We're bidding to supply city waste and recycling utilities with a robot for their sorting halls, and I need you to design it. It's a six-axis industrial arm that bolts to an upright face, on a pedestal we deliver with it, so that belts can run close by and the floor can be washed. The framework tender is for about 1,500 a year. Price earns a good share of the marks, but so do repairs and downtime, so aim for the middle of the market.

It has to carry 20 kg, gripper included, at 1.65 m from the first axis to the centre of the wrist. The first axis turns ±180°, the wrist bends ±120°, and forearm and tool each roll ±400° so they needn't unwind between picks. Speeds are 175°/s on the three main axes, 360°/s on forearm roll and wrist bend, and 500°/s on the tool. The wrist must take 36.3 N m about forearm roll and bend, and 16.7 N m about the tool's axis. Tool face to ISO 9409-1-40-4-M6, with compressed air at 8 bar brought as far as the elbow. Without the pedestal it may weigh 350 kg at most, and the pedestal's foot must fit on 1 m by 1 m. The halls are dusty and get hosed down, so gearboxes, motors and electrics need IP67.

It runs from our existing control cabinet, which stands apart and gives 3 x 400 V to the motors and 24 V; the cables come up from a duct under the pedestal. If the power fails, the arm must hold what it carries and still know its position afterwards, and a fitter must be able to free one axis at a time. The utilities do their own repairs, so motors and wiring should come out without taking the joints apart.

# The design

**An arm whose first axis has to lift**

1. Load cases. The wrist rating places the load: 36.3 / (20 x 9.81) = 0.185 m from the wrist centre, which is 100 mm beyond a tool face 85 mm out. Axis 1 lies level here, so it carries weight, which it wouldn't on a floor-mounted arm. I estimate lower arm, elbow, forearm and wrist at 32, 42, 25 and 15 kg. Stretched out, that gives:
   - axis 1: load 20 x 9.81 x 1.84 m = 361 N m, links about 1,040, together about 1,400 N m;
   - axis 2: 331 + 870, about 1,200 N m;
   - axis 3: 194 + 205, about 400 N m.

2. No balancer. A spring that carries the links' 870 N m on axis 2 helps only one way up. After half a turn of axis 1 it pulls with gravity: 1,200 + 870 = 2,070 N m, against a drive rated at 1,550. Plain geared joints work the same all round.

3. Link lengths. Axis 2 lies 150 mm off axis 1, the lower arm is 700 mm, and the forearm is 795 mm long and 115 mm above axis 3. Reach is 150 + 700 + √(795² + 115²) = 1,653 mm.

4. A one-sided lower arm. A fork would have to span motor 2, whose back is 423 mm from the arm's seat. The reducers have main bearings for the tilting moment, so one cheek can do, and harness and hose run along its open side. With axis 2 upright that moment is the whole 1,200 N m, and 400 at axis 3; the makers' tilting ratings must be shown to cover it.

**Rolling ±400° without twisting a cable**

5. The three wrist motors sit in the elbow housing. In the wrist, motors 5 and 6 would load axis 2 with 2 x 2.9 kg x 9.81 x 1.46 m = 83 N m, about twice as much as here, and their cables would twist through 800°. Instead, wheel 4 turns the forearm tube, and two concentric shafts inside it drive bend and tool roll. No wire passes axis 4.

6. In the wrist, each shaft ends in a bevel pair, followed by pinion, idler and wheel in one cheek. One more bevel pair turns the tool flange. The trains are coupled: motor 5 must follow axis 4, and motor 6 must follow axes 4 and 5.

**Drives**

7. Motor torque times ratio, before losses, against the drive's rating:
   - axis 1: 14.3 x 144 = 2,060 N m; rated 1,500;
   - axis 2: 14.3 x 141 = 2,020; rated 1,550;
   - axis 3: 5.7 x 135 = 770; rated 560;
   - axis 4: 2.4 x 60 = 144; rated 90;
   - axis 5: 2.4 x 50.3 = 121; rated 50;
   - axis 6: 2.4 x 31.7 = 76; rated 22.

   Gears and bearings set the ratings, so the amplifiers' current is limited. Axis 1 at 175°/s needs 29.2 rpm x 144 = 4,200 rpm; the motors allow 4,500.

8. Axes 1 to 3 use bought cycloidal reducers. Reducer 1 is hollow, with an 84 mm bore, so the harness runs through the middle of axis 1.

**A full turn, and still a hard stop**

9. A fixed 24 mm pin at 183 mm radius, against a lug at least 24 mm wide, loses asin(24/183) = 7.5° each way and stops at 172°. My pin tips 16° on a pivot before it lies in a half-round flank of the frame, so ±180° stays free. At the drive's peak it takes 3,000 / 0.183 = 16.4 kN. In a crash at full speed it bends and is replaced.

10. Axes 2 and 3 end on polyurethane blocks, 1° beyond their ranges. Resting on its block with the brake released, axis 2 presses it with at most 1,200 / 0.15 = 8 kN.

**Weight where it swings, stiffness where bearings sit**

11. Base, frame, lower arm, nose, forearm tube, wrist housing and tilt body are ductile iron, sand-cast on cores. At 1,500 a year, patterns pay, and cores give the hollow shapes. The elbow housing is A356 aluminium, because it hangs 700 mm out and iron would weigh 2.6 times as much. The nose stays iron: an aluminium seat of 125 mm would open by 11e-6 x 125 x 40 K = 0.055 mm on a warm bearing.

12. Gears are 16MnCr5, hobbed or milled and case-hardened, with ground seats but unground flanks. Their teeth are cut thin so that a mesh still runs after the quench. The price is backlash.

**The upright face**

13. Stretched straight out, the arm loads its mounting with about 2.2 kN m. Two upper M16 screws, 375 mm above the lower one, take 2.2 / 0.375 / 2 = 2.9 kN each. They thread 22 mm into a 30 mm plate on a welded S235 pedestal: a 380 x 400 mm column, a front post, four gussets and a sole plate with four M20 anchors.

**Wires, air and position**

14. The harness runs on axis 1 or close beside it for about 330 mm, so half a turn twists it by about 180 / 0.33 = 545° a metre. The wires lie unbound there, so each twists by itself. The air hose ends in a rotary union on the frame and isn't twisted.

15. Each motor has a holding brake and a resolver. A board in the connector box counts turns, on a battery when the supply is off. A second board has six buttons, one for each brake.

**Making**
- Iron castings and elbow housing: sand-cast, milled or turned; main bearing seats and reducer registers ground.
- Elbow, wrist and motor covers, connector box: gravity die-cast A356, with 2° draft or more.
- Shafts, flange, pins: turned, then ground where bearings or seals run.
- Bevel gears: straight teeth, milled.
- Harness bracket, base and bay covers, small plates: laser-cut sheet. Gaskets: die-cut NBR.
- Bought: motors, reducers, bearings, seals, glands, connectors, dampers, fasteners.

**Assembly and service**
- Weld and paint the pedestal.
- Join frame and reducer 1, screw them to the base, then add cable tube and motor 1.
- Fit reducer 2, motor 2 and the lower arm.
- Build nose, tube and shafts on a bench; fit them to the elbow housing, then the motors and reducer 3. Bolt the upper arm on.
- Build the wrist, shim its bevels and screw it to the tube.
- Feed the finished harness in from the base and close the clips round it. Fit covers, fill with oil and hang the robot on its pedestal.
- Each motor comes off its seat with four screws, once the arm is propped, because its brake leaves with it. A makeshift prop can slip, so axes 1 to 3 each need a locking pin, to be worked out for the full arm; it costs bores in the castings. The harness comes out with every joint together, but the robot must first come off its pedestal, as the base opens at the back.

**Check against the brief**
- Reach 1.65 m: met, 1,653 mm. Pointing down it is missed: axis 1 is 1,540 mm above the floor, and the controller must keep the arm clear. Do you need it there? With its load it would take a pedestal at least 1.84 - 1.54 = 0.3 m taller.
- 20 kg at full reach: axes 2 and 3 have margin by estimate. Axis 1, at 1,400 of 1,500 N m before the frame's own offset, is the tight one, and missed by estimate. With links a tenth heavier, as the pieces' mass suggests, it carries 361 + 1,040 x 1.1 = 1,505 and the frame's share on top, so reducer 1 must go up a size unless the weighed links and frame clear it. Whether the larger one fits inside the stop pin's circle is to be checked.
- Ranges: met, if the arm is drawn in where it passes the floor. The stop pin leaves ±180° free, the fork clears the flange at ±120°, and no wire limits ±400°. Axes 4 to 6 have no end stops and rely on the turn count.
- Speeds: the gearing allows them for each axis alone. But 4,200 rpm on axis 1 takes 4.2 x 86 = 361 V of the 400 before losses, and mains 10% low leave 360. So the windings' volts per rpm must be settled with the cabinet's amplifiers before release, and full speed under load is to be tested. Bend and tool together, in the worse direction, ask the most of motor 6. With 14 and 75 teeth, like motor 4's pinion on a smaller wheel, it would need 3,840 + 2,110 = 5,950 rpm, 1,450 too many. So its gear pair has 19 and 70, on the same centres: 5,950 x 14/75 x 70/19 = 4,090 rpm. Forearm roll can add 60 x 70/19 = 220, and 4,310 rpm takes 4.31 x 86 = 371 V, so this too is to be tested under load.
- Wrist torque: met by rating for roll and tool, 90 and 22 N m for 36.3 and 16.7. The bend is tight and not yet shown: with the tool's load on top, its wheel carries 36.3 + 16.7 x 16/21 = 49 N m of a rated 50. Its teeth must be worked out for that load. Gear life to be tested.
- Mass, 350 kg: met. The budget is 272 kg; the pieces add up to about 300, which leaves 50 for a larger reducer 1 and the locking pins.
- Foot: met, 845 x 880 mm. It ends 165 mm in front of the upright face, so belts can run close by. For washing, its joint to the floor must be sealed, or water runs into the duct; that seal isn't in the model yet.
- Tool face: met, with four M6 on a 40 mm circle, 50 mm spigot, 25 mm bore and 6 mm dowel hole.
- Existing cabinet: not shown. Can it give motors 1 to 6 their 10, 10, 4 and three times 1.7 A, the brakes 3.3 A at 24 V, and read the turn counter's RS-422?
- IP67: to be tested. The hollows of base and lower arm are open to the air.
- Air at 8 bar: the union is rated for 10; the warm hose is to be tested.
- Holding at power failure, and position afterwards: to be tested. Freeing single axes: met, but the wrist axes beyond a freed axis 4 or 5 turn with it through their coupling. The release buttons live on the cabinet's 24 V, and in a power cut they couldn't free a trapped person. So a loose 24 V, 5 Ah battery with its charger comes with each robot; it isn't drawn in the model below. The cabinet's main switch is locked off first, as the supply may return at any moment. Then the battery's plug takes the power plug's place and feeds only the buttons, on pins 26 and 27. The largest brake draws 0.8 A, which makes 5 / 0.8 = 6 hours. Axes 1 to 3 sink when freed, and a loaded wrist swings down, so arm and load must be propped or slung first.
- Repairs: met for motors 4 to 6; missed for motors 1 to 3 until their axes have locking pins. These pins and a larger reducer 1 aren't in the model below, and they hold up its release. Met for the harness as far as the joints go, with the robot unbolted. A wrist motor must be set into mesh again, and the elbow's gear oil drained before removal.
- Price: not costed; castings, motors and reducers must be quoted at 1,500 a year before the bid.
- Weak spot: wrist backlash, estimated at 6, 13 and 17 arcminutes on axes 4, 5 and 6. It suits sorting, not fine assembly.

design.py (build123d, millimetres) builds the pieces and their assembly, and ends with product, the parts list, where each made piece names the folder of its shop programs. Its other words: bodies: what moves as one, the first standing still; joins: how the copies of a body hold; joints: a tree, each at 0 in the pose drawn; stops: copies that meet at the end of a range; loops: pins that close a linkage; couples: gears, screws, belts and cables; followers: pushed along until they touch; order: each copy with the way it comes from, and how far; show: about six seconds of the product at work; stands: false if it is held, hung or bolted down; mounted: what a wall, door or bench holds; pushed: stays until it is moved on; carries: the load of its use; yearly: how many are made in a year; spec: the ratings, loads, sizes and flows of such a product; drives: what moves each axis; tools: tool points with their payload; harnesses: wires and cables with their ends, holds and runs, cut to length. Part 1 of 5:

FILE: design.py
"""Six-axis industrial arm, 20 kg at 1.65 m, bolted to the upright face of a welded pedestal."""
import functools
import math
from bisect import bisect
from collections import namedtuple
from itertools import accumulate

from build123d import *


# ---------------------------------------------------------------- axes
HEIGHT = 1540  # axis 1 above the floor
SHOULDER = (445, -150)  # axis 2: x and z from the middle of the base face
LOWER_ARM = 700
LEAN = 3
ELBOW_RISE = 115  # axis 4 above axis 3
FOREARM = 795
FLANGE = 85
ARM_SEAT = -145  # y of the two reducer faces that carry the lower arm
RANGE_2, RANGE_3 = (-95, 155), (-180, 75)  # degrees from the lower arm along axis 1, and from the forearm square to the lower arm

# ---------------------------------------------------------------- shop sizes
DRAFT = 1.2  # sand casting
DIE_DRAFT = 2.5  # gravity die casting
SLOPE = math.tan(math.radians(DRAFT))
STOCK = 3  # on cast faces that are machined
LEAD = 0.5  # lead-in chamfer
EDGE_BREAK = 0.3  # taken off the cut edges that a hand meets
PRESS = 0.03  # a pressed shaft is so much over its hole
SLIP = 0.03  # a spigot or a sliding seat is so much under its hole
SNUG = 0.01  # a ball bearing's seat is so much tight, on the shaft and in the housing
GASKET, THIN_GASKET, SQUEEZED = 1, 0.5, 0.8  # rubber sheets, and the part of their thickness that the screws leave
SHIM, PRELOAD_SHIM = 1, 0.5  # chosen at assembly: to set a mesh or an end float, and to preload a pair of bearings
O_RING_DEPTH, O_RING_WIDTH = 1.5, 2.7  # a 2 mm cord is squeezed by a quarter
PITCH = {3: 0.5, 4: 0.7, 5: 0.8, 6: 1, 8: 1.25, 10: 1.5, 12: 1.75, 16: 2, 20: 2.5}
CLEAR = {3: 3.4, 4: 4.5, 5: 5.5, 6: 6.6, 8: 9, 10: 11, 12: 13.5, 16: 18, 20: 24}
HEAD = {3: 5.5, 4: 7, 5: 8.5, 6: 10, 8: 13, 10: 16, 12: 18, 16: 24, 20: 30}
KEY_DEPTH = {3: (1.8, 1.4), 4: (2.5, 1.8), 5: (3, 2.3), 6: (3.5, 2.8), 8: (4, 3.3)}  # DIN 6885: in the shaft, in the hub

# ---------------------------------------------------------------- drives
# Servo motors: square side, length, flange, screw circle and size, spigot, shaft and its length, key, end of the stator section
Motor = namedtuple("Motor", "side length flange circle screw spigot shaft reach key waist")
MAIN_MOTOR = Motor(137, 273, 18, 150, 10, 110, 24, 36, 8, 160)  # axes 1 and 2
ELBOW_MOTOR = Motor(100, 200, 12, 112, 6, 90, 19, 40, 6, 110)  # axis 3
WRIST_MOTOR = Motor(80, 150, 10, 90, 5, 70, 16, 21, 0, 150)  # axes 4 to 6
# Cycloidal reducers: diameters, (circle, count, size) of the screws, and heights above the carrier's face
Reducer = namedtuple("Reducer", "flange body carrier bore case_screws carrier_screws case_from flange_from seat length")
REDUCER_1 = Reducer(250, 200, 170, 84, (228, 12, 10), (140, 9, 12), 15, 30, 50, 90)
REDUCER_2 = Reducer(238, 198, 180, 40, (219, 16, 10), (156, 10, 12), 8, 35, 60, 83)
REDUCER_3 = Reducer(183, 151, 134, 30, (168, 12, 8), (112, 8, 10), 7, 24, 42, 61)
# Taken off each tooth, so that a mesh still runs when the quench has swollen its gears by 0.1 % and left the wheel 0.1 out of round.
PINION_THIN, INPUT_THIN, CHEEK_THIN, WHEEL_4_THIN = 0.05, 0.06, 0.1, 0.13
MESH_FLOAT = 0.6  # room round a wrist motor's spigot: it is slid into mesh at its gear's highest place before its screws are tightened
# Spur teeth: module, number, profile shift, thinning, and half a pitch if a gap lies at the keyway
Spur = namedtuple("Spur", "module teeth shift thin phase", defaults=(0, PINION_THIN, 0))
PINION_1, CENTRE_GEAR = Spur(2, 42, 0, INPUT_THIN), Spur(2, 96, 0, INPUT_THIN)
PINION_3, INPUT_GEAR_3 = Spur(1.5, 30, 0, INPUT_THIN), Spur(1.5, 90, 0, INPUT_THIN)
MOTOR_PINION, GEAR_5 = Spur(1, 14, 0.3), Spur(1, 105, -0.3, INPUT_THIN)
PINION_6, GEAR_6 = Spur(1, 19, 0.3), Spur(1, 70, -0.3, INPUT_THIN)  # a lower ratio, as motor 6 also turns with axes 4 and 5
COUNTER_PINION, WHEEL_4 = Spur(1.5, 14, 0.3), Spur(1.5, 112, -0.3, WHEEL_4_THIN)
CROSS_PINION, IDLER, CHEEK_WHEEL = Spur(1.5, 17), Spur(1.5, 33), Spur(1.5, 76, 0, CHEEK_THIN, 0.5)
CYCLOID_RATIO = {1: 63, 2: 141, 3: 45}
CARRIER_O_RING = {1: 92, 2: 112, 3: 84}  # inside the carriers' screws


# ---------------------------------------------------------------- places
SIDES = {"+X": (1, 0, 0), "-X": (-1, 0, 0), "+Y": (0, 1, 0), "-Y": (0, -1, 0), "+Z": (0, 0, 1), "-Z": (0, 0, -1)}


def toward(side):
    """A side has a name, or is an angle from +X toward +Z."""
    return Vector(SIDES[side]) if side in SIDES else Vector(1, 0, 0).rotate(Axis.Y, -side)


def along(side, point=(0, 0, 0), turn=0):
    """A frame at the point with its z toward that side; its x is +X on the Y and Z sides and +Y on the others, then turned."""
    return Plane(origin=point, x_dir=SIDES["+X" if side in ("+Y", "-Y", "+Z", "-Z") else "+Y"], z_dir=toward(side)).location * Rot(0, 0, turn)


def polar(radius, degrees, centre=(0, 0)):
    return centre[0] + radius * math.cos(math.radians(degrees)), centre[1] + radius * math.sin(math.radians(degrees))


def ring(circle, count, start=0, centre=(0, 0)):
    return [polar(circle / 2, start + 360 * k / count, centre) for k in range(count)]


def on_x(x, spots):
    return [(x, y, z) for y, z in spots]


def on_y(y, spots):
    return [(x, y, z) for x, z in spots]


def on_z(z, spots):
    return [(x, y, z) for x, y in spots]


def centres(a, b):
    """The distance between two spur gears in mesh."""
    return a.module * (a.teeth + b.teeth) / 2


def case_spots(reducer, centre=(0, 0)):
    circle, count, _ = reducer.case_screws
    return ring(circle, count, 180 / count, centre)


def carrier_spots(reducer, centre=(0, 0)):
    circle, count, _ = reducer.carrier_screws
    if reducer is REDUCER_2:  # in groups, round the root of the lower arm
        return [polar(circle / 2, way * angle, centre) for angle in (22, 70, 90, 110, 158) for way in (1, -1)]
    return ring(circle, count, 90 + 180 / count, centre)


# ---------------------------------------------------------------- sketches and cast forms
def belt(circles, less=0):
    """The outline round circles (u, v, r), counter-clockwise; a negative r is a hollow curve. less moves it inward."""
    circles = [(u, v, r - less) for u, v, r in circles]
    pairs = list(zip(circles, circles[1:] + circles[:1]))
    with BuildSketch() as outline:
        if len(circles) == 1:
            with Locations(circles[0][:2]):
                Circle(circles[0][2])
        else:
            normals = [math.degrees(math.atan2(b[1] - a[1], b[0] - a[0]) - math.acos((a[2] - b[2]) / math.dist(a[:2], b[:2]))) for a, b in pairs]
            with BuildLine():
                for k, (a, b) in enumerate(pairs):
                    sweep_by = (normals[k] - normals[k - 1]) % 360 - 360 * (a[2] < 0)
                    ThreePointArc(*(polar(a[2], normals[k - 1] + part * sweep_by, a) for part in (0, 0.5, 1)))
                    Line(polar(a[2], normals[k], a), polar(b[2], normals[k], b))
            make_face()
    face = outline.sketch.face()
    return face if face.normal_at().Z > 0 else -face


def oblong(u0, u1, v0, v1, r):
    """The four corner circles of a rounded rectangle."""
    return [(u0 + r, v0 + r, r), (u1 - r, v0 + r, r), (u1 - r, v1 - r, r), (u0 + r, v1 - r, r)]


def drafted(plane, circles, up, down=0, edge=0, draft=DRAFT):
    """A pad that narrows away from its parting plane, to both sides, with rounded edges."""
    halves = []
    for height, under in ((up, False), (down, True)):
        if height:
            with BuildPart() as half:
                extrude(belt(circles), height, taper=draft)
                if edge:
                    fillet(half.edges().group_by(Axis.Z)[-1], edge)
            halves.append(half.part.mirror(Plane.XY) if under else half.part)
    with BuildPart() as pad:
        add([plane * half for half in halves])
    return pad.part


def tapered(plane, *levels):
    """A ruled loft through outlines (height, circles)."""
    with BuildPart() as form:
        loft([plane.offset(height) * belt(circles) for height, circles in levels], ruled=True)
    return form.part


def half_section(corners):
    """The section (radius, height) that is revolved about z; a third number rounds that corner."""
    with BuildSketch(Plane.XZ) as section:
        Polygon(*[corner[:2] for corner in corners], align=None)
        for radius, height, blend in (corner for corner in corners if len(corner) > 2):
            fillet(section.vertices().sort_by_distance((radius, height, 0))[0], blend)
    return section.sketch


def spun(corners, at=Location()):
    with BuildPart() as form:
        revolve(half_section(corners), Axis.Z)
    return at * form.part


def sleeve(bore, outside, z0, z1):
    return [(bore / 2, z0), (outside / 2, z0), (outside / 2, z1), (bore / 2, z1)]


def stepped(start, outside, inside=(), lead=LEAD):
    """The section of a turned piece: (diameter, where it ends) outside and inside, with a chamfer on every free edge."""
    runs = []
    for steps in (outside, inside or [(0, outside[-1][1])]):
        ends = [start] + [end for _, end in steps]
        runs.append([(d / 2, z) for k, (d, _) in enumerate(steps) for z in ends[k:k + 2]])
    corners, section = runs[0] + runs[1][::-1], []
    for before, (r, z), after in zip(corners[-1:] + corners, corners, corners[1:] + corners[:1]):
        sides = math.dist(before, (r, z)), math.dist(after, (r, z))
        if r and min(sides) > 1.9 * lead and (r - before[0]) * (after[1] - z) > (z - before[1]) * (after[0] - r):
            section += [(r + (end[0] - r) * lead / side, z + (end[1] - z) * lead / side) for end, side in zip((before, after), sides)]
        else:
            section.append((r, z))
    return section


def seal_lead(section, d, z):
    """Draws the chamfer at that end of a seal's track out to 15 degrees, so that the lip rides up it."""
    def drawn_out(r, height):
        if math.dist((r, height), (d / 2, z)) > 2.1 * LEAD:
            return r, height
        return (d / 2 - 0.8, z) if height == z else (r, z + math.copysign(3, height - z))
    return [drawn_out(*corner) for corner in section]


def oval(x, z0, z1, near, far, n_near, n_far, parting, slope):
    """A link's outline across x: z0 to z1 high at its parting, from y = near to far. n: 2 is an ellipse, 6 nearly square."""
    middle, half, edges = (z0 + z1) / 2, (z1 - z0) / 2, []
    for deep, power in ((near - parting, n_near), (far - parting, n_far)):
        lean = slope * abs(deep)
        turns = [k * math.pi / 400 for k in range(401)]
        rise = [abs(math.sin(t)) ** (2 / power) if 0 < k < 400 else 0 for k, t in enumerate(turns)]
        fine = [Vector(x, parting + deep * r, middle + (half - lean * r) * math.copysign(abs(math.cos(t)) ** (2 / power), math.cos(t))) for t, r in zip(turns, rise)]
        run = [0, *accumulate((b - a).length for a, b in zip(fine, fine[1:]))]
        spots = [(bisect(run, s := run[-1] * k / 16) - 1, s) for k in range(1, 16)]
        points = [fine[0], *(fine[i] + (fine[i + 1] - fine[i]) * ((s - run[i]) / (run[i + 1] - run[i])) for i, s in spots), fine[-1]]
        ways = [Vector(0, way * deep, -lean).normalized() * (run[-1] / 16) for way in (1, -1)]
        edges.append(Edge.make_spline(points, ways, parameters=list(range(17)), scale=False))
    return Wire(edges)


def flowing(rows, parting=0, wall=0, count=20):
    """A smooth body through rows (x, z0, z1, near y, far y, n near, n far), lofted from sections at even steps, on curves that never overshoot."""
    rows = [(x, z0 + wall, z1 - wall, near + wall, far - wall, *n) for x, z0, z1, near, far, *n in rows]
    steps = [math.hypot(b[0] - a[0], max(abs(v - u) for u, v in zip(a[1:5], b[1:5]))) for a, b in zip(rows, rows[1:])]
    rates = [[(v - u) / h for u, v in zip(a, b)] for a, b, h in zip(rows, rows[1:], steps)]
    slopes = [rates[0], *([2 * p * q / (p + q) if p * q > 0 else 0 for p, q in zip(a, b)] for a, b in zip(rates, rates[1:])), rates[-1]]
    sections = []
    for i in range(count):
        s, k = i * sum(steps) / (count - 1), 0
        while k < len(steps) - 1 and s > steps[k]:
            s, k = s - steps[k], k + 1
        t, h = s / steps[k], steps[k]
        row = [(1 + 2 * t) * (1 - t) ** 2 * a + t * (1 - t) ** 2 * h * p + t * t * (3 - 2 * t) * b + t * t * (t - 1) * h * q
               for a, b, p, q in zip(rows[k], rows[k + 1], slopes[k], slopes[k + 1])]
        sections.append(oval(*row, parting, 2 * SLOPE))
    return Solid.make_loft(sections)


# ---------------------------------------------------------------- machined features
# Each is cut from one side. Its points lie on its floor or, for holes, on the face; top is how much metal may stand above them.
Facing = namedtuple("Facing", "side points width height top")
Pocket = namedtuple("Pocket", "side points width height radius top turn", defaults=(0,))
Seat = namedtuple("Seat", "side points d top fit island", defaults=(False, 0))
Trough = namedtuple("Trough", "side points circle width start sweep top")  # a round-ended slot along an arc about each point
Holes = namedtuple("Holes", "side points d depth top thread pitch thread_depth reamed", defaults=(0, 0, 0, 0, False))


def tapped(side, points, size, depth, pitch=None, drilled=None, top=0):
    pitch = pitch or PITCH[size]
    return Holes(side, points, round(size - pitch + 0.01, 1), drilled or depth + 2 * pitch, top, size, pitch, depth)


def reamed(side, points, d, depth):
    return Holes(side, points, d, depth, reamed=True)


def sync_mark(side, point, length, turn=0):
    """One of the two notches that stand in line at an axis's zero, where its turn count is set"""
    return Pocket(side, [point], 4, length, 1.9, 8, turn)


def hole_section(holes):
    tip = lambda d, depth: [(0, -depth - d / 2 * math.tan(math.radians(20))), (d / 2, -depth)]
    if holes.thread:
        return tip(holes.d, holes.depth) + [(holes.d / 2, -holes.thread_depth), (holes.thread / 2, -holes.thread_depth), (holes.thread / 2, holes.top), (0, holes.top)]
    if holes.reamed:
        r = holes.d / 2
        return tip(holes.d - 0.3, holes.depth + 1) + [(r - 0.15, -holes.depth), (r, -holes.depth), (r, -LEAD), (r + LEAD, 0), (0, 0)]
    return tip(holes.d, holes.depth) + [(holes.d / 2, holes.top), (0, holes.top)]


def cutter(feature):
    """The metal that one feature takes away, about its own origin."""
    with BuildPart() as room:
        if isinstance(feature, Facing):
            Box(feature.width, feature.height, feature.top, align=(Align.CENTER, Align.CENTER, Align.MIN))
        elif isinstance(feature, Pocket):
            with BuildSketch():
                RectangleRounded(feature.width, feature.height, feature.radius, rotation=feature.turn)
            extrude(amount=feature.top)
        elif isinstance(feature, Trough):
            with BuildSketch():
                with BuildLine(mode=Mode.PRIVATE):
                    middle = CenterArc((0, 0), feature.circle / 2, feature.start, feature.sweep)
                SlotArc(middle, feature.width)
            extrude(amount=feature.top, dir=(0, 0, 1))
        elif isinstance(feature, Seat):
            r, inner, top = feature.d / 2, feature.island / 2, feature.top
            mouth = [(r, top - LEAD), (r + LEAD, top)] if feature.fit else [(r, top)]
            revolve(half_section([(inner, 0), (r, 0), *mouth, (inner, top)]), Axis.Z)
        else:
            revolve(half_section(hole_section(feature)), Axis.Z)
    return room.part


def machine(features):
    """Cuts the features, in their order, from the piece that is being built."""
    for feature in features.values():
        room = cutter(feature)
        add([along(feature.side, point) * room for point in feature.points], mode=Mode.SUBTRACT, clean=False)


# ---------------------------------------------------------------- harness sizes that the castings carry
TRUNK, BUNDLE, HOSE = 20, 19, 8  # as the clips squeeze them: the harness through axis 1, the harness along the arm, the user's air hose
SWIVEL, SWIVEL_BESIDE = 14, 26  # the hose ends in a rotary union beside axis 1 and parallel to it, so that it isn't twisted
HOSE_BESIDE = 21  # from the middle of the bundle to the middle of the hose
CLIP_FOOT, CLIP_LINER, CLIP_LEG = 7, 2.3, 1.6  # P-clips: bundle to screw, bundle to seat, thickness under the screw
Station = namedtuple("Station", "side point turn")  # a pair of clips: their frame's y is the cables' way, the hose lies toward +x
BUNDLE_SCREW, HOSE_SCREW = -BUNDLE / 2 - CLIP_FOOT, HOSE_BESIDE + HOSE / 2 + CLIP_FOOT


def at_station(station, across, up=0):
    return tuple((along(*station) * Pos(across, 0, up)).position)


def clip_seat(name, station, top=6):
    return {f"{name} pad": Pocket(station.side, [at_station(station, (BUNDLE_SCREW + HOSE_SCREW) / 2)], 78, 28, 9, top, station.turn),
            f"{name} threads": tapped(station.side, [at_station(station, BUNDLE_SCREW), at_station(station, HOSE_SCREW)], 5, 11)}


def o_ring_seat(side, point, bore, groove=True):
    """In the face through that point: a groove, or a recess round a spigot."""
    return Seat(side, [tuple(Vector(point) - Vector(SIDES[side]) * O_RING_DEPTH)], bore + 2 * O_RING_WIDTH, O_RING_DEPTH, island=bore * groove)


def motor_seat(name, motor, side, place, level, centre):
    """Spigot bore and threads for a motor whose flange lies at that level."""
    return {f"{name} spigot": Seat(side, place(level - 5 * sum(SIDES[side]), [centre]), motor.spigot, 5, True),
            f"{name} threads": tapped(side, place(level, ring(motor.circle, 4, 45, centre)), motor.screw, 1.5 * motor.screw + 1)}


# End stops: a lug of the lower arm presses a polyurethane block squarely against a cast abutment.
# The block's size along the radius, along the axis and along the blow; its distance from the axis, and y of the floor that it lies on.
Damper = namedtuple("Damper", "width height thick radius floor")
OVERRUN = 1  # degrees from the end of an axis's range to its damper
DAMPER_PLATE = 3  # the steel under the block and its screw's head


def damper_seat(damper, centre, angle, way):
    """The side that an abutment faces, and x and z of that face. The lug meets the damper at the angle, turning that way."""
    return angle - way * 90, polar(damper.thick, angle + way * 90, polar(damper.radius, angle, centre))


def abutment_corners(damper, centre, angle, way, back, r=6):
    """Two corner circles of a cast abutment, so far behind its face, the inner one first."""
    side, seat = damper_seat(damper, centre, angle, way)
    return [(*polar(out * (damper.width / 2 + 2 - r), angle, polar(-back, side, seat)), r) for out in (-1, 1)]


def damper_cuts(name, damper, centre, angle, way):
    side, seat = damper_seat(damper, centre, angle, way)
    return {f"{name} seat": Pocket("-Y", on_y(damper.floor, [polar(damper.thick / 2 + 2, side, seat)]), damper.thick + 4, damper.width + 26, 10.5, damper.height + 3, side),
            f"{name} thread": tapped(side, on_y(damper.floor - damper.height / 2, [seat]), 6, 11)}


def lug_outline(damper, centre, first, second, r=4):
    """A stop lug whose flanks lie on those two radii."""
    inner, outer = damper.radius - damper.width / 2 + r, damper.radius + damper.width / 2 - r
    return [(*polar(r, angle + turn, polar(out, angle, centre)), r) for out, angle, turn in ((inner, first, 90), (outer, first, 90), (outer, second, -90), (inner, second, -90))]


# ================================================================ base (origin: middle of the mounting face)
BASE_PARTING, BASE_TOP, BASE_R, BASE_WALL = 7, 148, 190, 9
FOOT_CIRCLE, FOOT_TOP, FOOT_SEAT, FOOT_TOE = 500, 38, 30, 275  # three M16 screws, 120 degrees apart
FOOT_ANGLES = (270, 30, 150)
FEET = [polar(FOOT_CIRCLE / 2, angle) for angle in FOOT_ANGLES]
TUNNEL_HALF, TUNNEL_TOP, MOUTH = 116, 200, 295  # the rear box, and the face that carries the connector box
CARRIER_1 = 135  # x of the first reducer's carrier face
DECK, BOTTOM = 115, 10  # undersides of the deck and of the rim
STOP_PIN_D, PIN_CIRCLE = 24, 183  # the stop pin, and its distance from axis 1
STOP_LUG = [(BASE_TOP - 4, [(0, 148, 18), (0, 210, 18)]), (TUNNEL_TOP - 3, [(0, 181, 12), (0, 210, 12)])]  # root and top
BASE_COVER_R, BASE_COVER_SCREWS = 174, ring(328, 6)
BOX_SCREWS = [(x, y) for x in (32, 180) for y in (-94, 94)]
SMB_AT, SMB_SIZE = (106, -45), (112, 86)  # measurement board
SMB_HOLES = [(x, y) for x in (-51, 51) for y in (-38, 38)]
BASE_CLIP = (72, 0, 112)
EARTH_AT = (181, 60)
ENTRY = oblong(48, 164, 24, 74, 18)  # the harness's way into the connector box
ENTRY_PLATE, ENTRY_T = oblong(38, 174, 10, 87, 12), 6
ENTRY_SCREWS = [(x, y) for x in (49, 106, 163) for y in (18, 79.5)]
ENTRY_GLANDS = {"air": ((62, 42), 16), "signal": ((97, 50), 25), "power": ((139, 49), 32)}  # place and thread
BASE_RIBS = (30, 150, 210, 270, 330)  # under the deck; the rear box stands in for a sixth
CAP_AT, CAP_HOLE = (198, 0, 238), 50  # the blanking cap of the user's cable exit
PLATE_AT = (74, -112, 250)  # rating plate
BASE_EQUIPMENT = (20, -60, -221)  # in the side of the lower foot
BASE_CUTS = {
    "feet": Seat("-X", on_x(0, FEET), 50, 4),
    "cover seat": Seat("-X", [(BOTTOM, 0, 0)], 2 * BASE_COVER_R + 4, 4),
    "deck": Seat("-X", [(DECK, 0, 0)], 190, 5),
    "cable tube bore": Seat("-X", [(CARRIER_1 + 5, 0, 0)], 74, 25, True),
    "clip pad": Pocket("-X", [BASE_CLIP], 76, 32, 11, 5),
    "bushing seats": Seat("-X", on_x(12, FEET[1:]), 25, 12, True),
    "foot holes": Holes("-X", on_x(0, FEET), CLEAR[16], 40),
    "carrier holes": Holes("-X", on_x(DECK, carrier_spots(REDUCER_1)), CLEAR[12], 24),
    "clip thread": tapped("-X", [(BASE_CLIP[0], TRUNK / 2 + CLIP_FOOT, BASE_CLIP[2])], 5, 11),
    "cover threads": tapped("-X", on_x(BOTTOM, BASE_COVER_SCREWS), 5, 14),
    "drain": Holes("-X", [(BASE_PARTING, 0, -BASE_COVER_R - 7)], 6, 22),
    "carrier seat": Seat("+X", [(CARRIER_1, 0, 0)], REDUCER_1.carrier, BASE_TOP - CARRIER_1, True),
    "O-ring groove": o_ring_seat("+X", (CARRIER_1, 0, 0), CARRIER_O_RING[1]),
    "foot spot faces": Seat("+X", on_x(FOOT_SEAT, FEET), 34, FOOT_TOP + 3 - FOOT_SEAT),
    "axis 1 mark": sync_mark("+X", (BASE_TOP - 2, 140, 0), 24, 90),
    "cap face": Seat("+X", [CAP_AT], 60, 3),
    "cap hole": Seat("+X", on_x(CAP_AT[0] - 13, [CAP_AT[1:]]), CAP_HOLE, 13),
    "mouth": Facing("+Z", [(104, 0, MOUTH)], 204, 240, 12),
    "box threads": tapped("+Z", on_z(MOUTH, BOX_SCREWS), 6, 11),
    "stand-off threads": tapped("+Z", on_z(MOUTH, [(SMB_AT[0] + x, SMB_AT[1] + y) for x, y in SMB_HOLES]), 3, 7.5),
    "entry plate threads": tapped("+Z", on_z(MOUTH, ENTRY_SCREWS), 4, 9),
    "earth thread": tapped("+Z", [(*EARTH_AT, MOUTH)], 5, 10),
    "rating plate pad": Pocket("-Y", [PLATE_AT], 98, 84, 11, 5),
    "label pad": Pocket("-Y", [(148, -111.5, PLATE_AT[2])], 32, 76, 9, 4),
    "equipment face": Seat("-Y", [BASE_EQUIPMENT], 14, 12),
    "equipment thread": tapped("-Y", [BASE_EQUIPMENT], 8, 12),
}


def foot(circles, angle):
    """Circles given as (outward, sideways, r) at one of the three feet."""
    return [(*polar(side, angle + 90, polar(out, angle)), r) for out, side, r in circles]


def base_skin():
    with BuildPart() as tunnel:
        add(drafted(Plane.YZ.offset(BASE_PARTING), oblong(-TUNNEL_HALF, TUNNEL_HALF, 100, MOUTH + 5.8, 14), TUNNEL_TOP - BASE_PARTING, edge=6))
        add(spun([(0, BASE_TOP - 1), (200, BASE_TOP - 1, 6), (206, TUNNEL_TOP + 1), (0, TUNNEL_TOP + 1)], along("+X")), mode=Mode.SUBTRACT)  # the stop pin's path
    with BuildPart() as buttress:  # two ribs with the screw between them
        add(tapered(Plane.YZ, (30, [(242, -28, 14), (242, 28, 14), (150, 68, 14), (150, -68, 14)]), (143, [(175, -22, 12), (175, 22, 12), (140, 50, 12), (140, -50, 12)])))
        add(tapered(Plane.YZ, (28, [(228, 0, 18), (290, 0, 24)]), (145, [(218, 0, 22), (290, 0, 28)])), mode=Mode.SUBTRACT)
    with BuildPart() as lug:  # it meets the stop pin
        add(tapered(Plane.YZ, *STOP_LUG))
        fillet(lug.edges().group_by(Axis.X)[-1], 4)
    with BuildPart() as skin:
        add(spun([(0, BASE_PARTING), (BASE_R + 6, BASE_PARTING), (BASE_R - 5, BASE_TOP, 12), (0, BASE_TOP)], along("+X")))
        for angle in FOOT_ANGLES:
            add(drafted(Plane.YZ.offset(BASE_PARTING), foot([(FOOT_TOE - 20, -27, 20), (FOOT_TOE - 20, 27, 20), (135, 85, 20), (135, -85, 20)], angle), FOOT_TOP - BASE_PARTING, edge=5))
            add(buttress.part.rotate(Axis.X, angle))
        add([drafted(Plane.YZ.offset(BASE_PARTING), [(*spot, 22)], 0, BASE_PARTING + STOCK, draft=5) for spot in FEET])
        add(tunnel.part)
        add(lug.part)
    return skin.part


def base_core():
    rib = drafted(Plane.XY, [(121, 98, 5), (140, 98, 5), (140, 190, 5), (55, 190, 5)], 5, 5, edge=3)
    with BuildPart() as core:
        add(spun([(0, -25), (149, -25), (152, BASE_PARTING), (152, 21), (BASE_R + 5 - BASE_WALL, 21, 6), (BASE_R - 4 - BASE_WALL, 135, 12), (100, 125, 10), (90, DECK - STOCK), (34, DECK - STOCK),
                  (34, CARRIER_1 + STOCK), (82, CARRIER_1 + STOCK), (80, 180), (0, 180)], along("+X")))
        add([rib.rotate(Axis.X, angle) for angle in BASE_RIBS], mode=Mode.SUBTRACT)
        add(drafted(Plane.YZ.offset(22), oblong(-104, 104, 90, 240, 10), 113, edge=5))
        add(drafted(Plane.YZ.offset(20), oblong(-106, 106, 216, MOUTH - 16, 10), 167, edge=5))
        extrude(Plane.XY.offset(MOUTH - 25) * belt(ENTRY), 50)
        add(drafted(Plane.YZ.offset(140), [(-23, BASE_CLIP[2], 12), (23, BASE_CLIP[2], 12)], 0, 140 - BASE_CLIP[0] + STOCK), mode=Mode.SUBTRACT)
    return core.part


def make_base():
    with BuildPart() as base:
        add(base_skin())
        add(base_core(), mode=Mode.SUBTRACT)
        machine(BASE_CUTS)
    return base.part


# ================================================================ connector box (origin as the base)
BOX_FOOT, BOX_TOP, BOX_WALL = MOUTH + SQUEEZED * GASKET, 380, 4.5
BOX_OUTLINE = oblong(20, 192, -106, 106, 12)
POWER_AT, SIGNAL_AT, AIR_AT = (80, 32), (80, -58), (126, 70)
POWER_SCREWS = [(POWER_AT[0] + x, POWER_AT[1] + y) for x in (-16, 16) for y in (-51.5, 51.5)]  # heavy-duty housing, size 16 B
BRAKE_AT, BRAKE_SIZE, BRAKE_TOP = (157, -10), (42, 132), BOX_TOP - 14  # brake release board
BRAKE_HOLES = [(x, y) for x in (-16, 16) for y in (-61, 0, 61)]
BUTTONS = [(0, y) for y in (-50, -30, -10, 10, 30, 50)]
BATTERY_AT, BATTERY_D, BATTERY_LENGTH = (66, 105, 346), 14.5, 50.5  # an AA cell, changed from outside on the far side
on_brake_board = lambda spots: [(BRAKE_AT[0] + x, BRAKE_AT[1] + y) for x, y in spots]
BOX_CUTS = {
    "joint face": Facing("-Z", [(106, 0, BOX_FOOT)], 184, 224, 3),
    "screw holes": Holes("-Z", on_z(BOX_FOOT, BOX_SCREWS), CLEAR[6], 11),
    "board threads": tapped("-Z", on_z(BRAKE_TOP, on_brake_board(BRAKE_HOLES)), 3, 8),
    "power cut-out": Pocket("+Z", [(*POWER_AT, BOX_TOP - 7)], 35, 86, 5, 7),
    "socket threads": tapped("+Z", on_z(BOX_TOP, POWER_SCREWS), 4, 8),
    "signal thread": tapped("+Z", [(*SIGNAL_AT, BOX_TOP)], 20, 9, 1.5),
    "air thread": tapped("+Z", [(*AIR_AT, BOX_TOP)], 14, 8, 1),
    "button holes": Holes("+Z", on_z(BOX_TOP, on_brake_board(BUTTONS)), 10, 7),
    "battery face": Seat("+Y", [BATTERY_AT], 30, 3),
    "battery thread": tapped("+Y", [BATTERY_AT], 20, 9, 1),
}


def box_recesses(r, z0, z1):
    grow = (z1 - z0) * math.tan(math.radians(DIE_DRAFT))
    out = lambda x, y: (x + math.copysign(20, x - 106), y + math.copysign(20, y))
    return [tapered(Plane.XY, (z0, [(x, y, r), (*out(x, y), r + 14)]), (z1, [(x, y, r + grow), (*out(x, y), r + 14 + grow)])) for x, y in BOX_SCREWS]


def box_skin():
    with BuildPart() as skin:
        add(drafted(Plane.XY.offset(BOX_FOOT - 2), BOX_OUTLINE, BOX_TOP - BOX_FOOT + 2, edge=4, draft=DIE_DRAFT))
        add(box_recesses(7, BOX_FOOT + 10, BOX_TOP + 1), mode=Mode.SUBTRACT)
        add(drafted(Plane.XY.offset(BOX_TOP - 1), [(180, -70, 3.2), (180, 70, 3.2)], 20, edge=1.5, draft=DIE_DRAFT))  # guard beside the brake buttons
        add(drafted(Plane.XY.offset(BOX_FOOT - 2), oblong(BATTERY_AT[0] - 21, BATTERY_AT[0] + 21, 93, 109, 7), 74, edge=2, draft=DIE_DRAFT))  # pad of the battery holder
    return skin.part


def box_core():
    with BuildPart() as core:
        add(drafted(Plane.XY.offset(BOX_FOOT - 3), [(u, v, r - BOX_WALL) for u, v, r in BOX_OUTLINE], BOX_TOP - BOX_FOOT - 3, edge=2, draft=DIE_DRAFT))
        add(box_recesses(7 + BOX_WALL, BOX_FOOT - 4, BOX_TOP), mode=Mode.SUBTRACT)
        add([drafted(Plane.XY.offset(BOX_TOP - 5), [(*spot, 5)], 0, BOX_TOP - 5 - BRAKE_TOP, draft=5) for spot in on_brake_board(BRAKE_HOLES) + POWER_SCREWS], mode=Mode.SUBTRACT)
    return core.part


def make_connector_box():
    with BuildPart() as box:
        add(box_skin())
        add(box_core(), mode=Mode.SUBTRACT)
        machine(BOX_CUTS)
    return box.part


# ================================================================ frame (origin as the base)
FRAME_FOOT = CARRIER_1 + REDUCER_1.seat
NECK_R, NECK_TOP, GEAR_CASE_R, GEAR_ROOF, BAY_FLOOR = 140, 238, 112, 284, 306
MOTOR_1_X, MOTOR_1_Z = 312, centres(PINION_1, CENTRE_GEAR)
DRUM_R, DRUM_FACE, DRUM_BACK = 135, ARM_SEAT + REDUCER_2.seat, 30
MOTOR_2_Y, AXIS_1_SEAL = 5, (70, 85, 7)
CENTRE_BEARING, CENTRE_BEARING_X = (80, 100, 10), GEAR_ROOF - 1  # 6816: it carries the toothed end of reducer 1's centre gear
AXIS_1_SEAL_X = CENTRE_BEARING_X + CENTRE_BEARING[2] + 1 + AXIS_1_SEAL[2]
LIFTING_LUG = (535, -32, 37)
# The stop pin tips so many degrees, and then lies in a half-round flank of its slot. It holds the drive's peak torque elastically;
# a blow at full speed bends it over the flank's mouth, which takes up the arm's energy, and it is then replaced
PIN_PIVOT, PIVOT_HOLE, PIN_SWING = (300, 0, -PIN_CIRCLE), 12.1, 16
PIN_TIP, PIN_TAIL, PIN_SLOT, PIN_SLOT_FLOOR = 158, 13, STOP_PIN_D + 1, 15
PIVOT_HEAD, PIVOT_SHANK = -PIN_CIRCLE - 36, 60  # the screw's plain shank bears in both walls of the slot
PIN_FLANKS = {way * PIN_SWING: Pocket("-X", [(PIN_SLOT_FLOOR, way * 4.5, 0)], STOP_PIN_D + 9, PIN_SLOT, 12.4, 80) for way in (-1, 1)}  # about the pivot, turned by that angle
FRAME_ROWS = [(230, -130, 96, -98, 98, 2.5, 2.5), (250, -184, 88, -97, 96, 3, 3), (275, -235, 76, -91, 86, 3.5, 3.2), (312, -253, 62, -83, 64, 5, 3.5),
              (370, -269, 57, -81, 36, 6, 3.5), (432, -276, 49, -80, 24, 6, 3.5), (480, -264, 9, -78, 20, 6, 3.5), (515, -240, -48, -74, 16, 6, 3.5)]
TOWER_ROWS = [(236, 40, 118, -50, 50, 4, 4), (243, 44, 160, -64, 64, 5, 5), (258, 56, 206, -71, 71, 7, 7), (285, 64, 210, -72, 72, 8, 8), (MOTOR_1_X + 4, 66, 210, -72, 72, 8, 8)]
FRAME_CLIP = (400, 0, -TRUNK / 2 - CLIP_LINER)  # grips the harness on axis 1, so that it only twists there
FAR_CLIPS = Station("+Y", (262, 150, 42), 320)
NEAR_CLIPS = Station("-Y", (262, -146, -16), 38)
NECK_CLIP = Station("+Z", (224, 0, NECK_R), 0)
SHOULDER_DAMPER = Damper(50, 34, 30, 150, DRUM_FACE - 1)
SHOULDER_LUG = (10, 24)  # flanks of the lower arm's stop lug, in degrees about axis 2
SHOULDER_STOPS = {"upper damper": (SHOULDER_LUG[1] - RANGE_2[0] + OVERRUN, 1), "lower damper": (SHOULDER_LUG[0] - RANGE_2[1] - OVERRUN, -1)}
FRAME_PLUGS = [(204, -134, -6), (224, -119, -60)]
PLUG_BOSS_R, PLUG_BOSS_DEPTH = 18, 22  # in the oil room, round the second plug: it keeps the wall whole where the spot face cuts into the neck
FRAME_EQUIPMENT, FRAME_FLAT = (285, -85, -96), (274, -86, -132)
BAY_HALF, BAY_SCREWS = 33, [(346, -84), (364, -62)]  # from axis 1 to the inside of the bay's cover, and x and z of its screws
SHOULDER_PLUGS = on_y(DRUM_BACK - 2, [polar(114, angle, SHOULDER) for angle in (40, 280)])
FRAME_CUTS = {
    "foot": Facing("-X", [(FRAME_FOOT, 0, 0)], 284, 284, 10),
    "reducer 1 O-ring recess": o_ring_seat("-X", (FRAME_FOOT, 0, 0), REDUCER_1.body, False),
    "reducer 1 register": Seat("-X", [(FRAME_FOOT + 15, 0, 0)], REDUCER_1.body, 15 - O_RING_DEPTH, True),
    "centre bearing seat": Seat("-X", [(CENTRE_BEARING_X + CENTRE_BEARING[2], 0, 0)], CENTRE_BEARING[1] - SNUG, CENTRE_BEARING[2] - 1, True),
    "centre bearing relief": Seat("-X", [(AXIS_1_SEAL_X - AXIS_1_SEAL[2], 0, 0)], 95, 1),
    "seal seat": Seat("-X", [(AXIS_1_SEAL_X, 0, 0)], AXIS_1_SEAL[1], AXIS_1_SEAL[2], True),
    "cable tube bore": Seat("-X", [(BAY_FLOOR + 2, 0, 0)], 74, 8),
    "stop pin slot": Pocket("-X", [(PIN_PIVOT[0] + PIN_SLOT_FLOOR + 3, 0, -PIN_CIRCLE)], 37, PIN_SLOT, 10.5, 84),
    "reducer 1 threads": tapped("-X", on_x(FRAME_FOOT, case_spots(REDUCER_1)), 10, 18),
    "motor 1 face": Facing("+X", [(MOTOR_1_X, 0, MOTOR_1_Z + 4)], 150, 154, 6),
    **motor_seat("motor 1", MAIN_MOTOR, "+X", on_x, MOTOR_1_X, (0, MOTOR_1_Z)),
    "drum face": Seat("-Y", on_y(DRUM_FACE, [SHOULDER]), 250, 5),
    "reducer 2 O-ring recess": o_ring_seat("-Y", (SHOULDER[0], DRUM_FACE, SHOULDER[1]), REDUCER_2.body, False),
    "reducer 2 register": Seat("-Y", on_y(DRUM_FACE + 32, [SHOULDER]), REDUCER_2.body, 32 - O_RING_DEPTH, True),
    "reducer 2 threads": tapped("-Y", on_y(DRUM_FACE, case_spots(REDUCER_2, SHOULDER)), 10, 18),
    "lug recess": Seat("-Y", on_y(-68, [LIFTING_LUG[:2]]), 40, 22),
    **{what: cut for name, stop in SHOULDER_STOPS.items() for what, cut in damper_cuts(name, SHOULDER_DAMPER, SHOULDER, *stop).items()},
    "axis 2 mark": sync_mark("-Y", *on_y(DRUM_FACE + 3, [polar(DRUM_R - 4, sum(SHOULDER_LUG) / 2, SHOULDER)]), 18, sum(SHOULDER_LUG) / 2 - 90),
    "plug faces": Seat("-Y", FRAME_PLUGS, 22, 14),
    "plug threads": tapped("-Y", FRAME_PLUGS, 12, 15, 1.5, 42),
    **clip_seat("near clips", NEAR_CLIPS),
    "equipment face": Seat("-Y", [FRAME_EQUIPMENT], 16, 9),
    "equipment thread": tapped("-Y", [FRAME_EQUIPMENT], 8, 12),
    "calibration flat": Pocket("-Y", [FRAME_FLAT], 22, 42, 9, 10),
    "motor 2 face": Seat("+Y", on_y(MOTOR_2_Y, [SHOULDER]), 192, 4),
    **motor_seat("motor 2", MAIN_MOTOR, "+Y", on_y, MOTOR_2_Y, SHOULDER),
    "shoulder plug faces": Seat("+Y", SHOULDER_PLUGS, 22, 3),
    "shoulder plug threads": tapped("+Y", SHOULDER_PLUGS, 12, 19, 1.5),
    **clip_seat("far clips", FAR_CLIPS),
    "bay cover seat": Pocket("+Y", [(354, BAY_HALF, -62)], 91, 76, 10.5, 40),
    "bay cover threads": tapped("+Y", on_y(BAY_HALF, BAY_SCREWS), 5, 12),
    "axis 1 mark": sync_mark("+Y", (FRAME_FOOT + 6, NECK_R - 2, 0), 20, 90),
    "axis clip thread": tapped("+Z", [(FRAME_CLIP[0], y, FRAME_CLIP[2]) for y in (TRUNK / 2 + CLIP_FOOT, -SWIVEL_BESIDE - SWIVEL / 2 - CLIP_FOOT)], 5, 11),
    "neck clip thread": tapped("+Z", [at_station(NECK_CLIP, BUNDLE_SCREW)], 5, 9.5),
    "pivot counterbore": Seat("-Z", [(*PIN_PIVOT[:2], PIVOT_HEAD + 0.5)], 20, 38),
    "pivot hole": Seat("-Z", [(*PIN_PIVOT[:2], PIVOT_HEAD + PIVOT_SHANK)], PIVOT_HOLE, PIVOT_SHANK),
    "pivot thread": tapped("-Z", [(*PIN_PIVOT[:2], PIVOT_HEAD + PIVOT_SHANK)], 10, 19),
}


def clip_boss(station):
    spots = [at_station(station, across) for across in (BUNDLE_SCREW, HOSE_SCREW)]
    height = abs(station.point[1]) + STOCK
    return drafted(Plane.XZ, [(x, z, 13) for x, _, z in spots], *((height, 0) if station.side == "-Y" else (0, height)))


def frame_skin():
    with BuildPart() as skin:
        add(spun([(0, FRAME_FOOT - 6), (NECK_R, FRAME_FOOT - 6, 10), (NECK_R, NECK_TOP, 10), (GEAR_CASE_R, NECK_TOP + 12, 10), (GEAR_CASE_R, 307, 14), (0, 310)], along("+X")))
        add(flowing(FRAME_ROWS))
        add(drafted(Plane.XZ.offset(-110), [(266, -130, 12), (290, -208, 12), (308, -214, 12), (300, -130, 12)], 74, edge=6, draft=2), mode=Mode.SUBTRACT)  # pocket in the chin
        add(drafted(Plane.XZ, [(*SHOULDER, DRUM_R)], STOCK - DRUM_FACE, DRUM_BACK, edge=6))
        add(flowing(TOWER_ROWS))
        add(drafted(Plane.XZ, [LIFTING_LUG, (490, -60, 50)], 76, 12, edge=6))
        for angle, way in SHOULDER_STOPS.values():
            front, back = (abutment_corners(SHOULDER_DAMPER, SHOULDER, angle, way, behind) for behind in (1, 23))
            add(drafted(Plane.XZ, (front + back[::-1])[::way], SHOULDER_DAMPER.height - SHOULDER_DAMPER.floor, edge=3))
        add([clip_boss(NEAR_CLIPS), clip_boss(FAR_CLIPS)])
    return skin.part


def frame_cores():
    with BuildPart() as gears:  # the room of reducer 1's centre gear and its pinion, and the open bay where the harness comes out
        add(spun([(0, 150), (97, 153), (97, FRAME_FOOT + 14), (103.5, FRAME_FOOT + 14), (105, 212), (130, 212, 6), (130, 230, 6), (103, 242, 6), (103, GEAR_ROOF, 4), (33, GEAR_ROOF), (33, 312), (0, 312)], along("+X")))
        add([drafted(Plane.XZ.offset(NECK_R), [(x, z, PLUG_BOSS_R)], 0, NECK_R + y + PLUG_BOSS_DEPTH) for x, y, z in FRAME_PLUGS[1:]], mode=Mode.SUBTRACT)
        add(spun([(0, 260), (51, 260, 4), (51, 340), (0, 342)], along("+X", (0, 0, MOTOR_1_Z))))
        add(drafted(Plane.XZ, [(BAY_FLOOR + 12, -78, 12), (*SHOULDER, 3 - DRUM_R), (496, 24, 22), (496, 52, 22), (BAY_FLOOR + 12, 53, 12)], 62, 125))
        add(drafted(Plane.XY.offset(FRAME_CLIP[2] - 20), [(FRAME_CLIP[0], -38, 12), (FRAME_CLIP[0], 18, 12)], 20, edge=2, draft=3), mode=Mode.SUBTRACT)  # pad of the clips on axis 1
    with BuildPart() as drum:  # the oil room of reducer 2, which runs on into the chin
        add(spun([(0, -120), (95, -120), (96, -57), (123, -57, 6), (123, 13, 6), (107, 13, 6), (104, -6, 4), (90, -8, 4), (86, -18), (52, -18), (52, MOTOR_2_Y + STOCK), (99, MOTOR_2_Y + STOCK, 2), (97, 80), (0, 80)],
                 along("+Y", (SHOULDER[0], 0, SHOULDER[1]))))
        add(drafted(Plane.XZ.offset(41), [(268, -130, 14), (292, -200, 14), (325, -215, 14), (325, -130, 14)], 15, 7, edge=5))
    return [gears.part, drum.part]


def make_frame():
    with BuildPart() as frame:
        add(frame_skin())
        add(frame_cores(), mode=Mode.SUBTRACT)
        add([Pos(*PIN_PIVOT) * Rot(0, 0, angle) * along(flank.side, *flank.points) * cutter(flank) for angle, flank in PIN_FLANKS.items()], mode=Mode.SUBTRACT, clean=False)
        machine(FRAME_CUTS)
    return frame.part


# ================================================================ lower arm (origin: axis 2, x toward axis 3)
ARM_PARTING, ARM_WALL, ARM_FACE = -164, 7, ARM_SEAT + 5
SHOULDER_HUB, ELBOW_HUB, HUB_OUT = 110, 88, -173
ARM_ROWS = [(-66, -22, 22, -170, -158, 2.5, 3), (-52, -48, 48, -196, -154, 2.6, 3), (-10, -66, 66, -213, -151, 2.8, 3), (40, -88, 88, -223, -149, 3, 4), (90, -96, 96, -230, -145, 3.6, 5),
            (135, -94, 94, -232, -139, 4, 5), (200, -91, 91, -231, -130, 4, 5), (400, -81, 81, -221, -128, 4, 5), (540, -74, 74, -211, -131, 4, 5), (600, -71, 71, -207, -141, 4, 5),
            (650, -68, 68, -204, -147, 3.4, 4), (700, -52, 52, -199, -151, 2.8, 3), (735, -34, 34, -188, -155, 2.6, 3), (746, -16, 16, -170, -159, 2.5, 3)]
ARM_HOLLOW = [(96, -84, 84, -229, -157, 3.6, 5), *ARM_ROWS[5:10], (628, -64, 64, -205, -153, 3.6, 4)]
WINDOW = [(243, 0, 22), (540, 0, 24)]
SIGHT_HOLE = (432, 0, 19)
LOWER_CLIPS = Station("-Y", (174, -229.5, -8), 90)
UPPER_CLIPS = Station("-Y", (585, -205.5, 26), 270)
ELBOW_DAMPER = Damper(32, 28, 20, 116, -101)
ELBOW_STOPS = {"rear damper": (55, -1), "front damper": (20, 1)}  # on the two sides of one abutment
ELBOW_ABUTMENT = polar(ELBOW_DAMPER.radius, sum(angle for angle, _ in ELBOW_STOPS.values()) / 2)
ELBOW_LUG_FLANK, ELBOW_LUG_WIDTH = 270 + RANGE_3[0] - OVERRUN - ELBOW_STOPS["rear damper"][0], 14  # degrees about axis 3, from the lower arm's middle
ELBOW_LUGS = [sorted(180 + way * (ELBOW_LUG_FLANK - by) for by in (0, ELBOW_LUG_WIDTH)) for way in (-1, 1)]
SHOULDER_LUG_AT = polar(SHOULDER_DAMPER.radius, sum(SHOULDER_LUG) / 2)
ELBOW_LUGS_AT = [polar(ELBOW_DAMPER.radius, sum(flanks) / 2, (LOWER_ARM, 0)) for flanks in ELBOW_LUGS]
SHOULDER_LUG_TIP, ELBOW_LUG_TIP = -91, -104
ARM_PLUG = (LOWER_ARM - 15, -180, 20)
SCREW_SEAT = -166
BUMPER_AT, BUMPER_SCREWS = (295, ARM_PARTING, -84), (-16, 16)
ARM_EQUIPMENT = on_y(-225, [(226, -54), (226, 54)]) + on_y(-213, [(432, -50), (432, 50)]) + on_y(-206, [(558, -40), (558, 40)])

ARM_CUTS = {
    "shoulder face": Seat("+Y", [(0, ARM_FACE, 0)], 2 * SHOULDER_HUB + 6, 5),
    "shoulder register": Seat("+Y", [(0, ARM_SEAT, 0)], REDUCER_2.carrier, 5, True),
    "elbow face": Seat("+Y", [(LOWER_ARM, ARM_FACE, 0)], 2 * ELBOW_HUB + 12, 5),
    "elbow register": Seat("+Y", [(LOWER_ARM, ARM_SEAT, 0)], REDUCER_3.carrier, 5, True),
    "shoulder O-ring groove": o_ring_seat("+Y", (0, ARM_SEAT, 0), CARRIER_O_RING[2]),
    "elbow O-ring groove": o_ring_seat("+Y", (LOWER_ARM, ARM_SEAT, 0), CARRIER_O_RING[3]),
    "calibration flat": Pocket("+Y", [(-SHOULDER_HUB - 10, HUB_OUT - 1, 0)], 24, 100, 10.5, 38),
    "axis 2 mark": sync_mark("+Y", *on_y(SHOULDER_LUG_TIP - 2, [SHOULDER_LUG_AT]), 56, 90 - sum(SHOULDER_LUG) / 2),
    "axis 3 mark": sync_mark("+Y", *on_y(ELBOW_LUG_TIP - 2, ELBOW_LUGS_AT[1:]), 38, 90 - sum(ELBOW_LUGS[1]) / 2),
    "shoulder holes": Holes("+Y", on_y(ARM_SEAT, carrier_spots(REDUCER_2)), CLEAR[12], 22),
    "elbow holes": Holes("+Y", on_y(ARM_SEAT, carrier_spots(REDUCER_3, (LOWER_ARM, 0))), CLEAR[10], 22),
    "shoulder trough": Trough("-Y", [(0, SCREW_SEAT, 0)], REDUCER_2.carrier_screws[0], 28, 70, 220, 52),
    "shoulder counterbores": Seat("-Y", on_y(SCREW_SEAT, [spot for spot in carrier_spots(REDUCER_2) if spot[0] > 50]), 28, 66),
    "elbow trough": Trough("-Y", [(LOWER_ARM, SCREW_SEAT, 0)], REDUCER_3.carrier_screws[0], 22, -112.5, 225, 36),
    "elbow counterbores": Seat("-Y", on_y(SCREW_SEAT, [spot for spot in carrier_spots(REDUCER_3, (LOWER_ARM, 0)) if spot[0] < LOWER_ARM - 30]), 22, 42),
    "plug counterbore": Seat("-Y", [ARM_PLUG], 28, 24),
    "plug thread": tapped("-Y", [ARM_PLUG], 12, 15, 1.5, 37),
    **clip_seat("lower clips", LOWER_CLIPS),
    **clip_seat("upper clips", UPPER_CLIPS),
    "equipment faces": Seat("-Y", ARM_EQUIPMENT, 16, 8),
    "equipment threads": tapped("-Y", ARM_EQUIPMENT, 8, 11),
    "bumper pad": Pocket("-Z", [BUMPER_AT], 68, 34, 9, 6),
    "bumper threads": tapped("-Z", [(BUMPER_AT[0] + x, *BUMPER_AT[1:]) for x in BUMPER_SCREWS], 5, 9),
}


def arm_skin():
    parting = Plane.XZ.offset(-ARM_PARTING)
    with BuildPart() as skin:
        add(flowing(ARM_ROWS, ARM_PARTING, count=44))
        for x, r in ((0, SHOULDER_HUB), (LOWER_ARM, ELBOW_HUB)):
            add(drafted(parting, [(x, 0, r)], ARM_PARTING - HUB_OUT, ARM_FACE + STOCK - ARM_PARTING, edge=5, draft=2))
        add(drafted(parting, lug_outline(SHOULDER_DAMPER, (0, 0), *SHOULDER_LUG), 0, SHOULDER_LUG_TIP - ARM_PARTING, edge=2))
        add([drafted(parting, lug_outline(ELBOW_DAMPER, (LOWER_ARM, 0), *flanks), 8, ELBOW_LUG_TIP - ARM_PARTING, edge=2) for flanks in ELBOW_LUGS])
    return skin.part


def arm_core():
    with BuildPart() as core:
        add(flowing(ARM_HOLLOW, HUB_OUT, ARM_WALL))
        add(drafted(Plane.XZ.offset(190), WINDOW, 70))
        add(drafted(Plane.XZ.offset(150), [SIGHT_HOLE], 0, 50))
        for name in ("lower clips threads", "upper clips threads", "equipment threads", "bumper threads"):  # a boss behind each thread
            holes = ARM_CUTS[name]
            boss = [(0, -holes.depth - 4), (holes.thread + 1, -holes.depth - 4), (holes.thread + 4, 4), (0, 4)]
            add([spun(boss, along(holes.side, point)) for point in holes.points], mode=Mode.SUBTRACT)
        pads = [(*SHOULDER_LUG_AT, 46), *((*spot, 30) for spot in ELBOW_LUGS_AT)]
        add([drafted(Plane.XZ.offset(125), [pad], 33, draft=10) for pad in pads], mode=Mode.SUBTRACT)  # behind the stop lugs
    return core.part


def oil_room_cores():  # behind the two reducers
    return [spun([(0, -30), (r - 1, -30), (r, 0), (r - 0.42 * depth, depth, 8), (0, depth)], along("-Y", (x, ARM_FACE + STOCK, 0))) for x, r, depth in ((0, 52, 55), (LOWER_ARM, 36, 25))]


def make_lower_arm():
    with BuildPart() as arm:
        add(arm_skin())
        add([arm_core(), *oil_room_cores()], mode=Mode.SUBTRACT)
        machine(ARM_CUTS)
    return arm.part


# ================================================================ elbow housing (origin: axis 3)
ELBOW_PARTING, ELBOW_WALL = -72, 6.5
ELBOW_REAR, ELBOW_FRONT, NOSE_PLATE = -100, 172, 190
FRONT_OUTLINE = [(-72, 48, 28), (117, 52, 28), (117, 203, 28), (-72, 207, 28)]
REAR_OUTLINE = [(-72, 48, 28), (117, 52, 28), (117, 196, 28), (-72, 200, 28)]
MOTOR_WALL, GEAR_WALL = 93, 107  # the wall between the wrist motors and their gears
ELBOW_FACE = ARM_SEAT + REDUCER_3.seat
MOTOR_3_ANGLE, MOTOR_3_Y = -30, -30
MOTOR_3 = polar(centres(PINION_3, INPUT_GEAR_3), MOTOR_3_ANGLE)
AXIS_4 = (0, ELBOW_RISE)
COUNTER_ANGLE, MOTOR_4_ANGLE = 32, -82
COUNTER = polar(centres(COUNTER_PINION, WHEEL_4), COUNTER_ANGLE, AXIS_4)
# The countershaft is located by its 6902 in the nose; the rear one slides in its seat, on a wave washer that takes up length and heat
SMALL_BEARING, COUNTER_FLOAT = (15, 28, 7), 1.2
# A third 6902, in the back of gearbox 3, takes the tooth force off reducer 3's input gear. The reducer locates the gear, so the ring stands clear of its floor
GEARBOX_3_BACK, INPUT_FLOAT, INPUT_BOSS = -54.5, 0.5, -39
INPUT_FLOOR = GEARBOX_3_BACK + SMALL_BEARING[2] + INPUT_FLOAT
REGISTER_3_DEPTH = 28.5  # it runs on past the cast floor of the pinion's room, and leaves no fin there
COUNTER_FLOOR = GEAR_WALL - SMALL_BEARING[2] - COUNTER_FLOAT
COUNTER_FRONT = ELBOW_FRONT + 6  # the front bearing lies so deep in the nose that it comes in sideways before wheel 4, already on its shaft
WRIST_MOTORS = {4: polar(centres(MOTOR_PINION, GEAR_5), MOTOR_4_ANGLE, COUNTER), 5: polar(centres(MOTOR_PINION, GEAR_5), 90, AXIS_4), 6: polar(centres(PINION_6, GEAR_6), -90, AXIS_4)}
NOSE_SCREWS = [(-82, 38), (62, 37), (133, 80), (127, 213), (35, 219), (-82, 217), (-89, 77)]
NOSE_DOWELS = [(-89, 178), (134, 126)]
REAR_SCREWS = [(-84, 36), (58, 33), (129, 40), (129, 208), (58, 215), (-84, 212), (-91, 100), (136, 100)]
DUCT, DUCT_D, DUCT_GLAND = (110, 49), 30, 32  # the harness's way past the gears, wide enough for its plugs
GEARBOX_3_PLUGS = {"+X": (145, -66, MOTOR_3[1]), "-X": (-95, -66, 0)}  # into the rooms of pinion and wheel: one fills or drains, the other vents
ELBOW_PLUGS = on_y(-99, [(124, 97), (134, 72)])
EQUIPMENT = [(-55, 196), (109, 196)]  # outside the sweep of the lower arm's stop lugs
DATUM_SPOT = (-55, 114)  # a shallow spot face that the casting is gauged from; the lugs pass over it, so it has no thread
ELBOW_CUTS = {
    "front face": Facing("+X", [(ELBOW_FRONT, 22, 128)], 252, 222, 12),
    "gear wall": Seat("+X", on_x(GEAR_WALL, [COUNTER]), 44, 4),
    "countershaft seat": Seat("+X", on_x(COUNTER_FLOOR, [COUNTER]), SMALL_BEARING[1] + SNUG, GEAR_WALL - COUNTER_FLOOR, True),
    "motor spigots": Seat("+X", on_x(MOTOR_WALL - 3, WRIST_MOTORS.values()), WRIST_MOTOR.spigot + MESH_FLOAT, GEAR_WALL + 5.5 - MOTOR_WALL, True),
    "duct": Holes("+X", on_x(ELBOW_FRONT, [DUCT]), DUCT_D, 84),
    "nose threads": tapped("+X", on_x(ELBOW_FRONT, NOSE_SCREWS), 8, 19),
    "dowel holes": reamed("+X", on_x(ELBOW_FRONT, NOSE_DOWELS), 8, 12),
    "rear face": Facing("-X", [(ELBOW_REAR, 22, 124)], 252, 214, 12),
    "motor pads": Pocket("-X", on_x(MOTOR_WALL, WRIST_MOTORS.values()), 83.6, 83.6, 25, 4),
    "motor threads": tapped("-X", on_x(MOTOR_WALL, [spot for centre in WRIST_MOTORS.values() for spot in ring(WRIST_MOTOR.circle, 4, 45, centre)]), 5, 11.5),
    "cover threads": tapped("-X", on_x(ELBOW_REAR, REAR_SCREWS), 5, 12),
    "drum face": Seat("-Y", [(0, ELBOW_FACE, 0)], 196, 4),
    "reducer 3 O-ring recess": o_ring_seat("-Y", (0, ELBOW_FACE, 0), REDUCER_3.body, False),
    "reducer 3 register": Seat("-Y", [(0, ELBOW_FACE + REGISTER_3_DEPTH, 0)], REDUCER_3.body, REGISTER_3_DEPTH - O_RING_DEPTH, True),
    "input bearing seat": Seat("-Y", [(0, INPUT_FLOOR, 0)], SMALL_BEARING[1] - SNUG, INPUT_FLOOR - GEARBOX_3_BACK, True),
    "input bearing relief": Seat("-Y", [(0, INPUT_FLOOR + 1, 0)], 23, 1),
    "reducer 3 threads": tapped("-Y", on_y(ELBOW_FACE, case_spots(REDUCER_3)), 8, 18.5),
    **{what: cut for name, stop in ELBOW_STOPS.items() for what, cut in damper_cuts(name, ELBOW_DAMPER, (0, 0), *stop).items()},
    "axis 3 mark": sync_mark("-Y", *on_y(-88, [polar(ELBOW_DAMPER.radius + 10, sum(ELBOW_LUGS[1]) / 2 + 90)]), 24, sum(ELBOW_LUGS[1]) / 2),
    **{f"{side} plug {what}": cut for side, point in GEARBOX_3_PLUGS.items() for what, cut in (("face", Seat(side, [point], 22, 4)), ("thread", tapped(side, [point], 12, 15, 1.5, 28)))},
    "plug face": Seat("-Y", ELBOW_PLUGS, 22, 2),
    "plug thread": tapped("-Y", ELBOW_PLUGS, 12, 24, 1.5, 25),
    "equipment threads": tapped("-Y", on_y(-100, EQUIPMENT), 8, 12),
    "datum spot": Seat("-Y", on_y(-98.5, [DATUM_SPOT]), 10, 2),
    "motor 3 face": Pocket("+Y", on_y(MOTOR_3_Y, [MOTOR_3]), 122, 122, 25, 4),
    **motor_seat("motor 3", ELBOW_MOTOR, "+Y", on_y, MOTOR_3_Y, MOTOR_3),
}
inset = lambda circles, by: [(u, v, r - by) for u, v, r in circles]
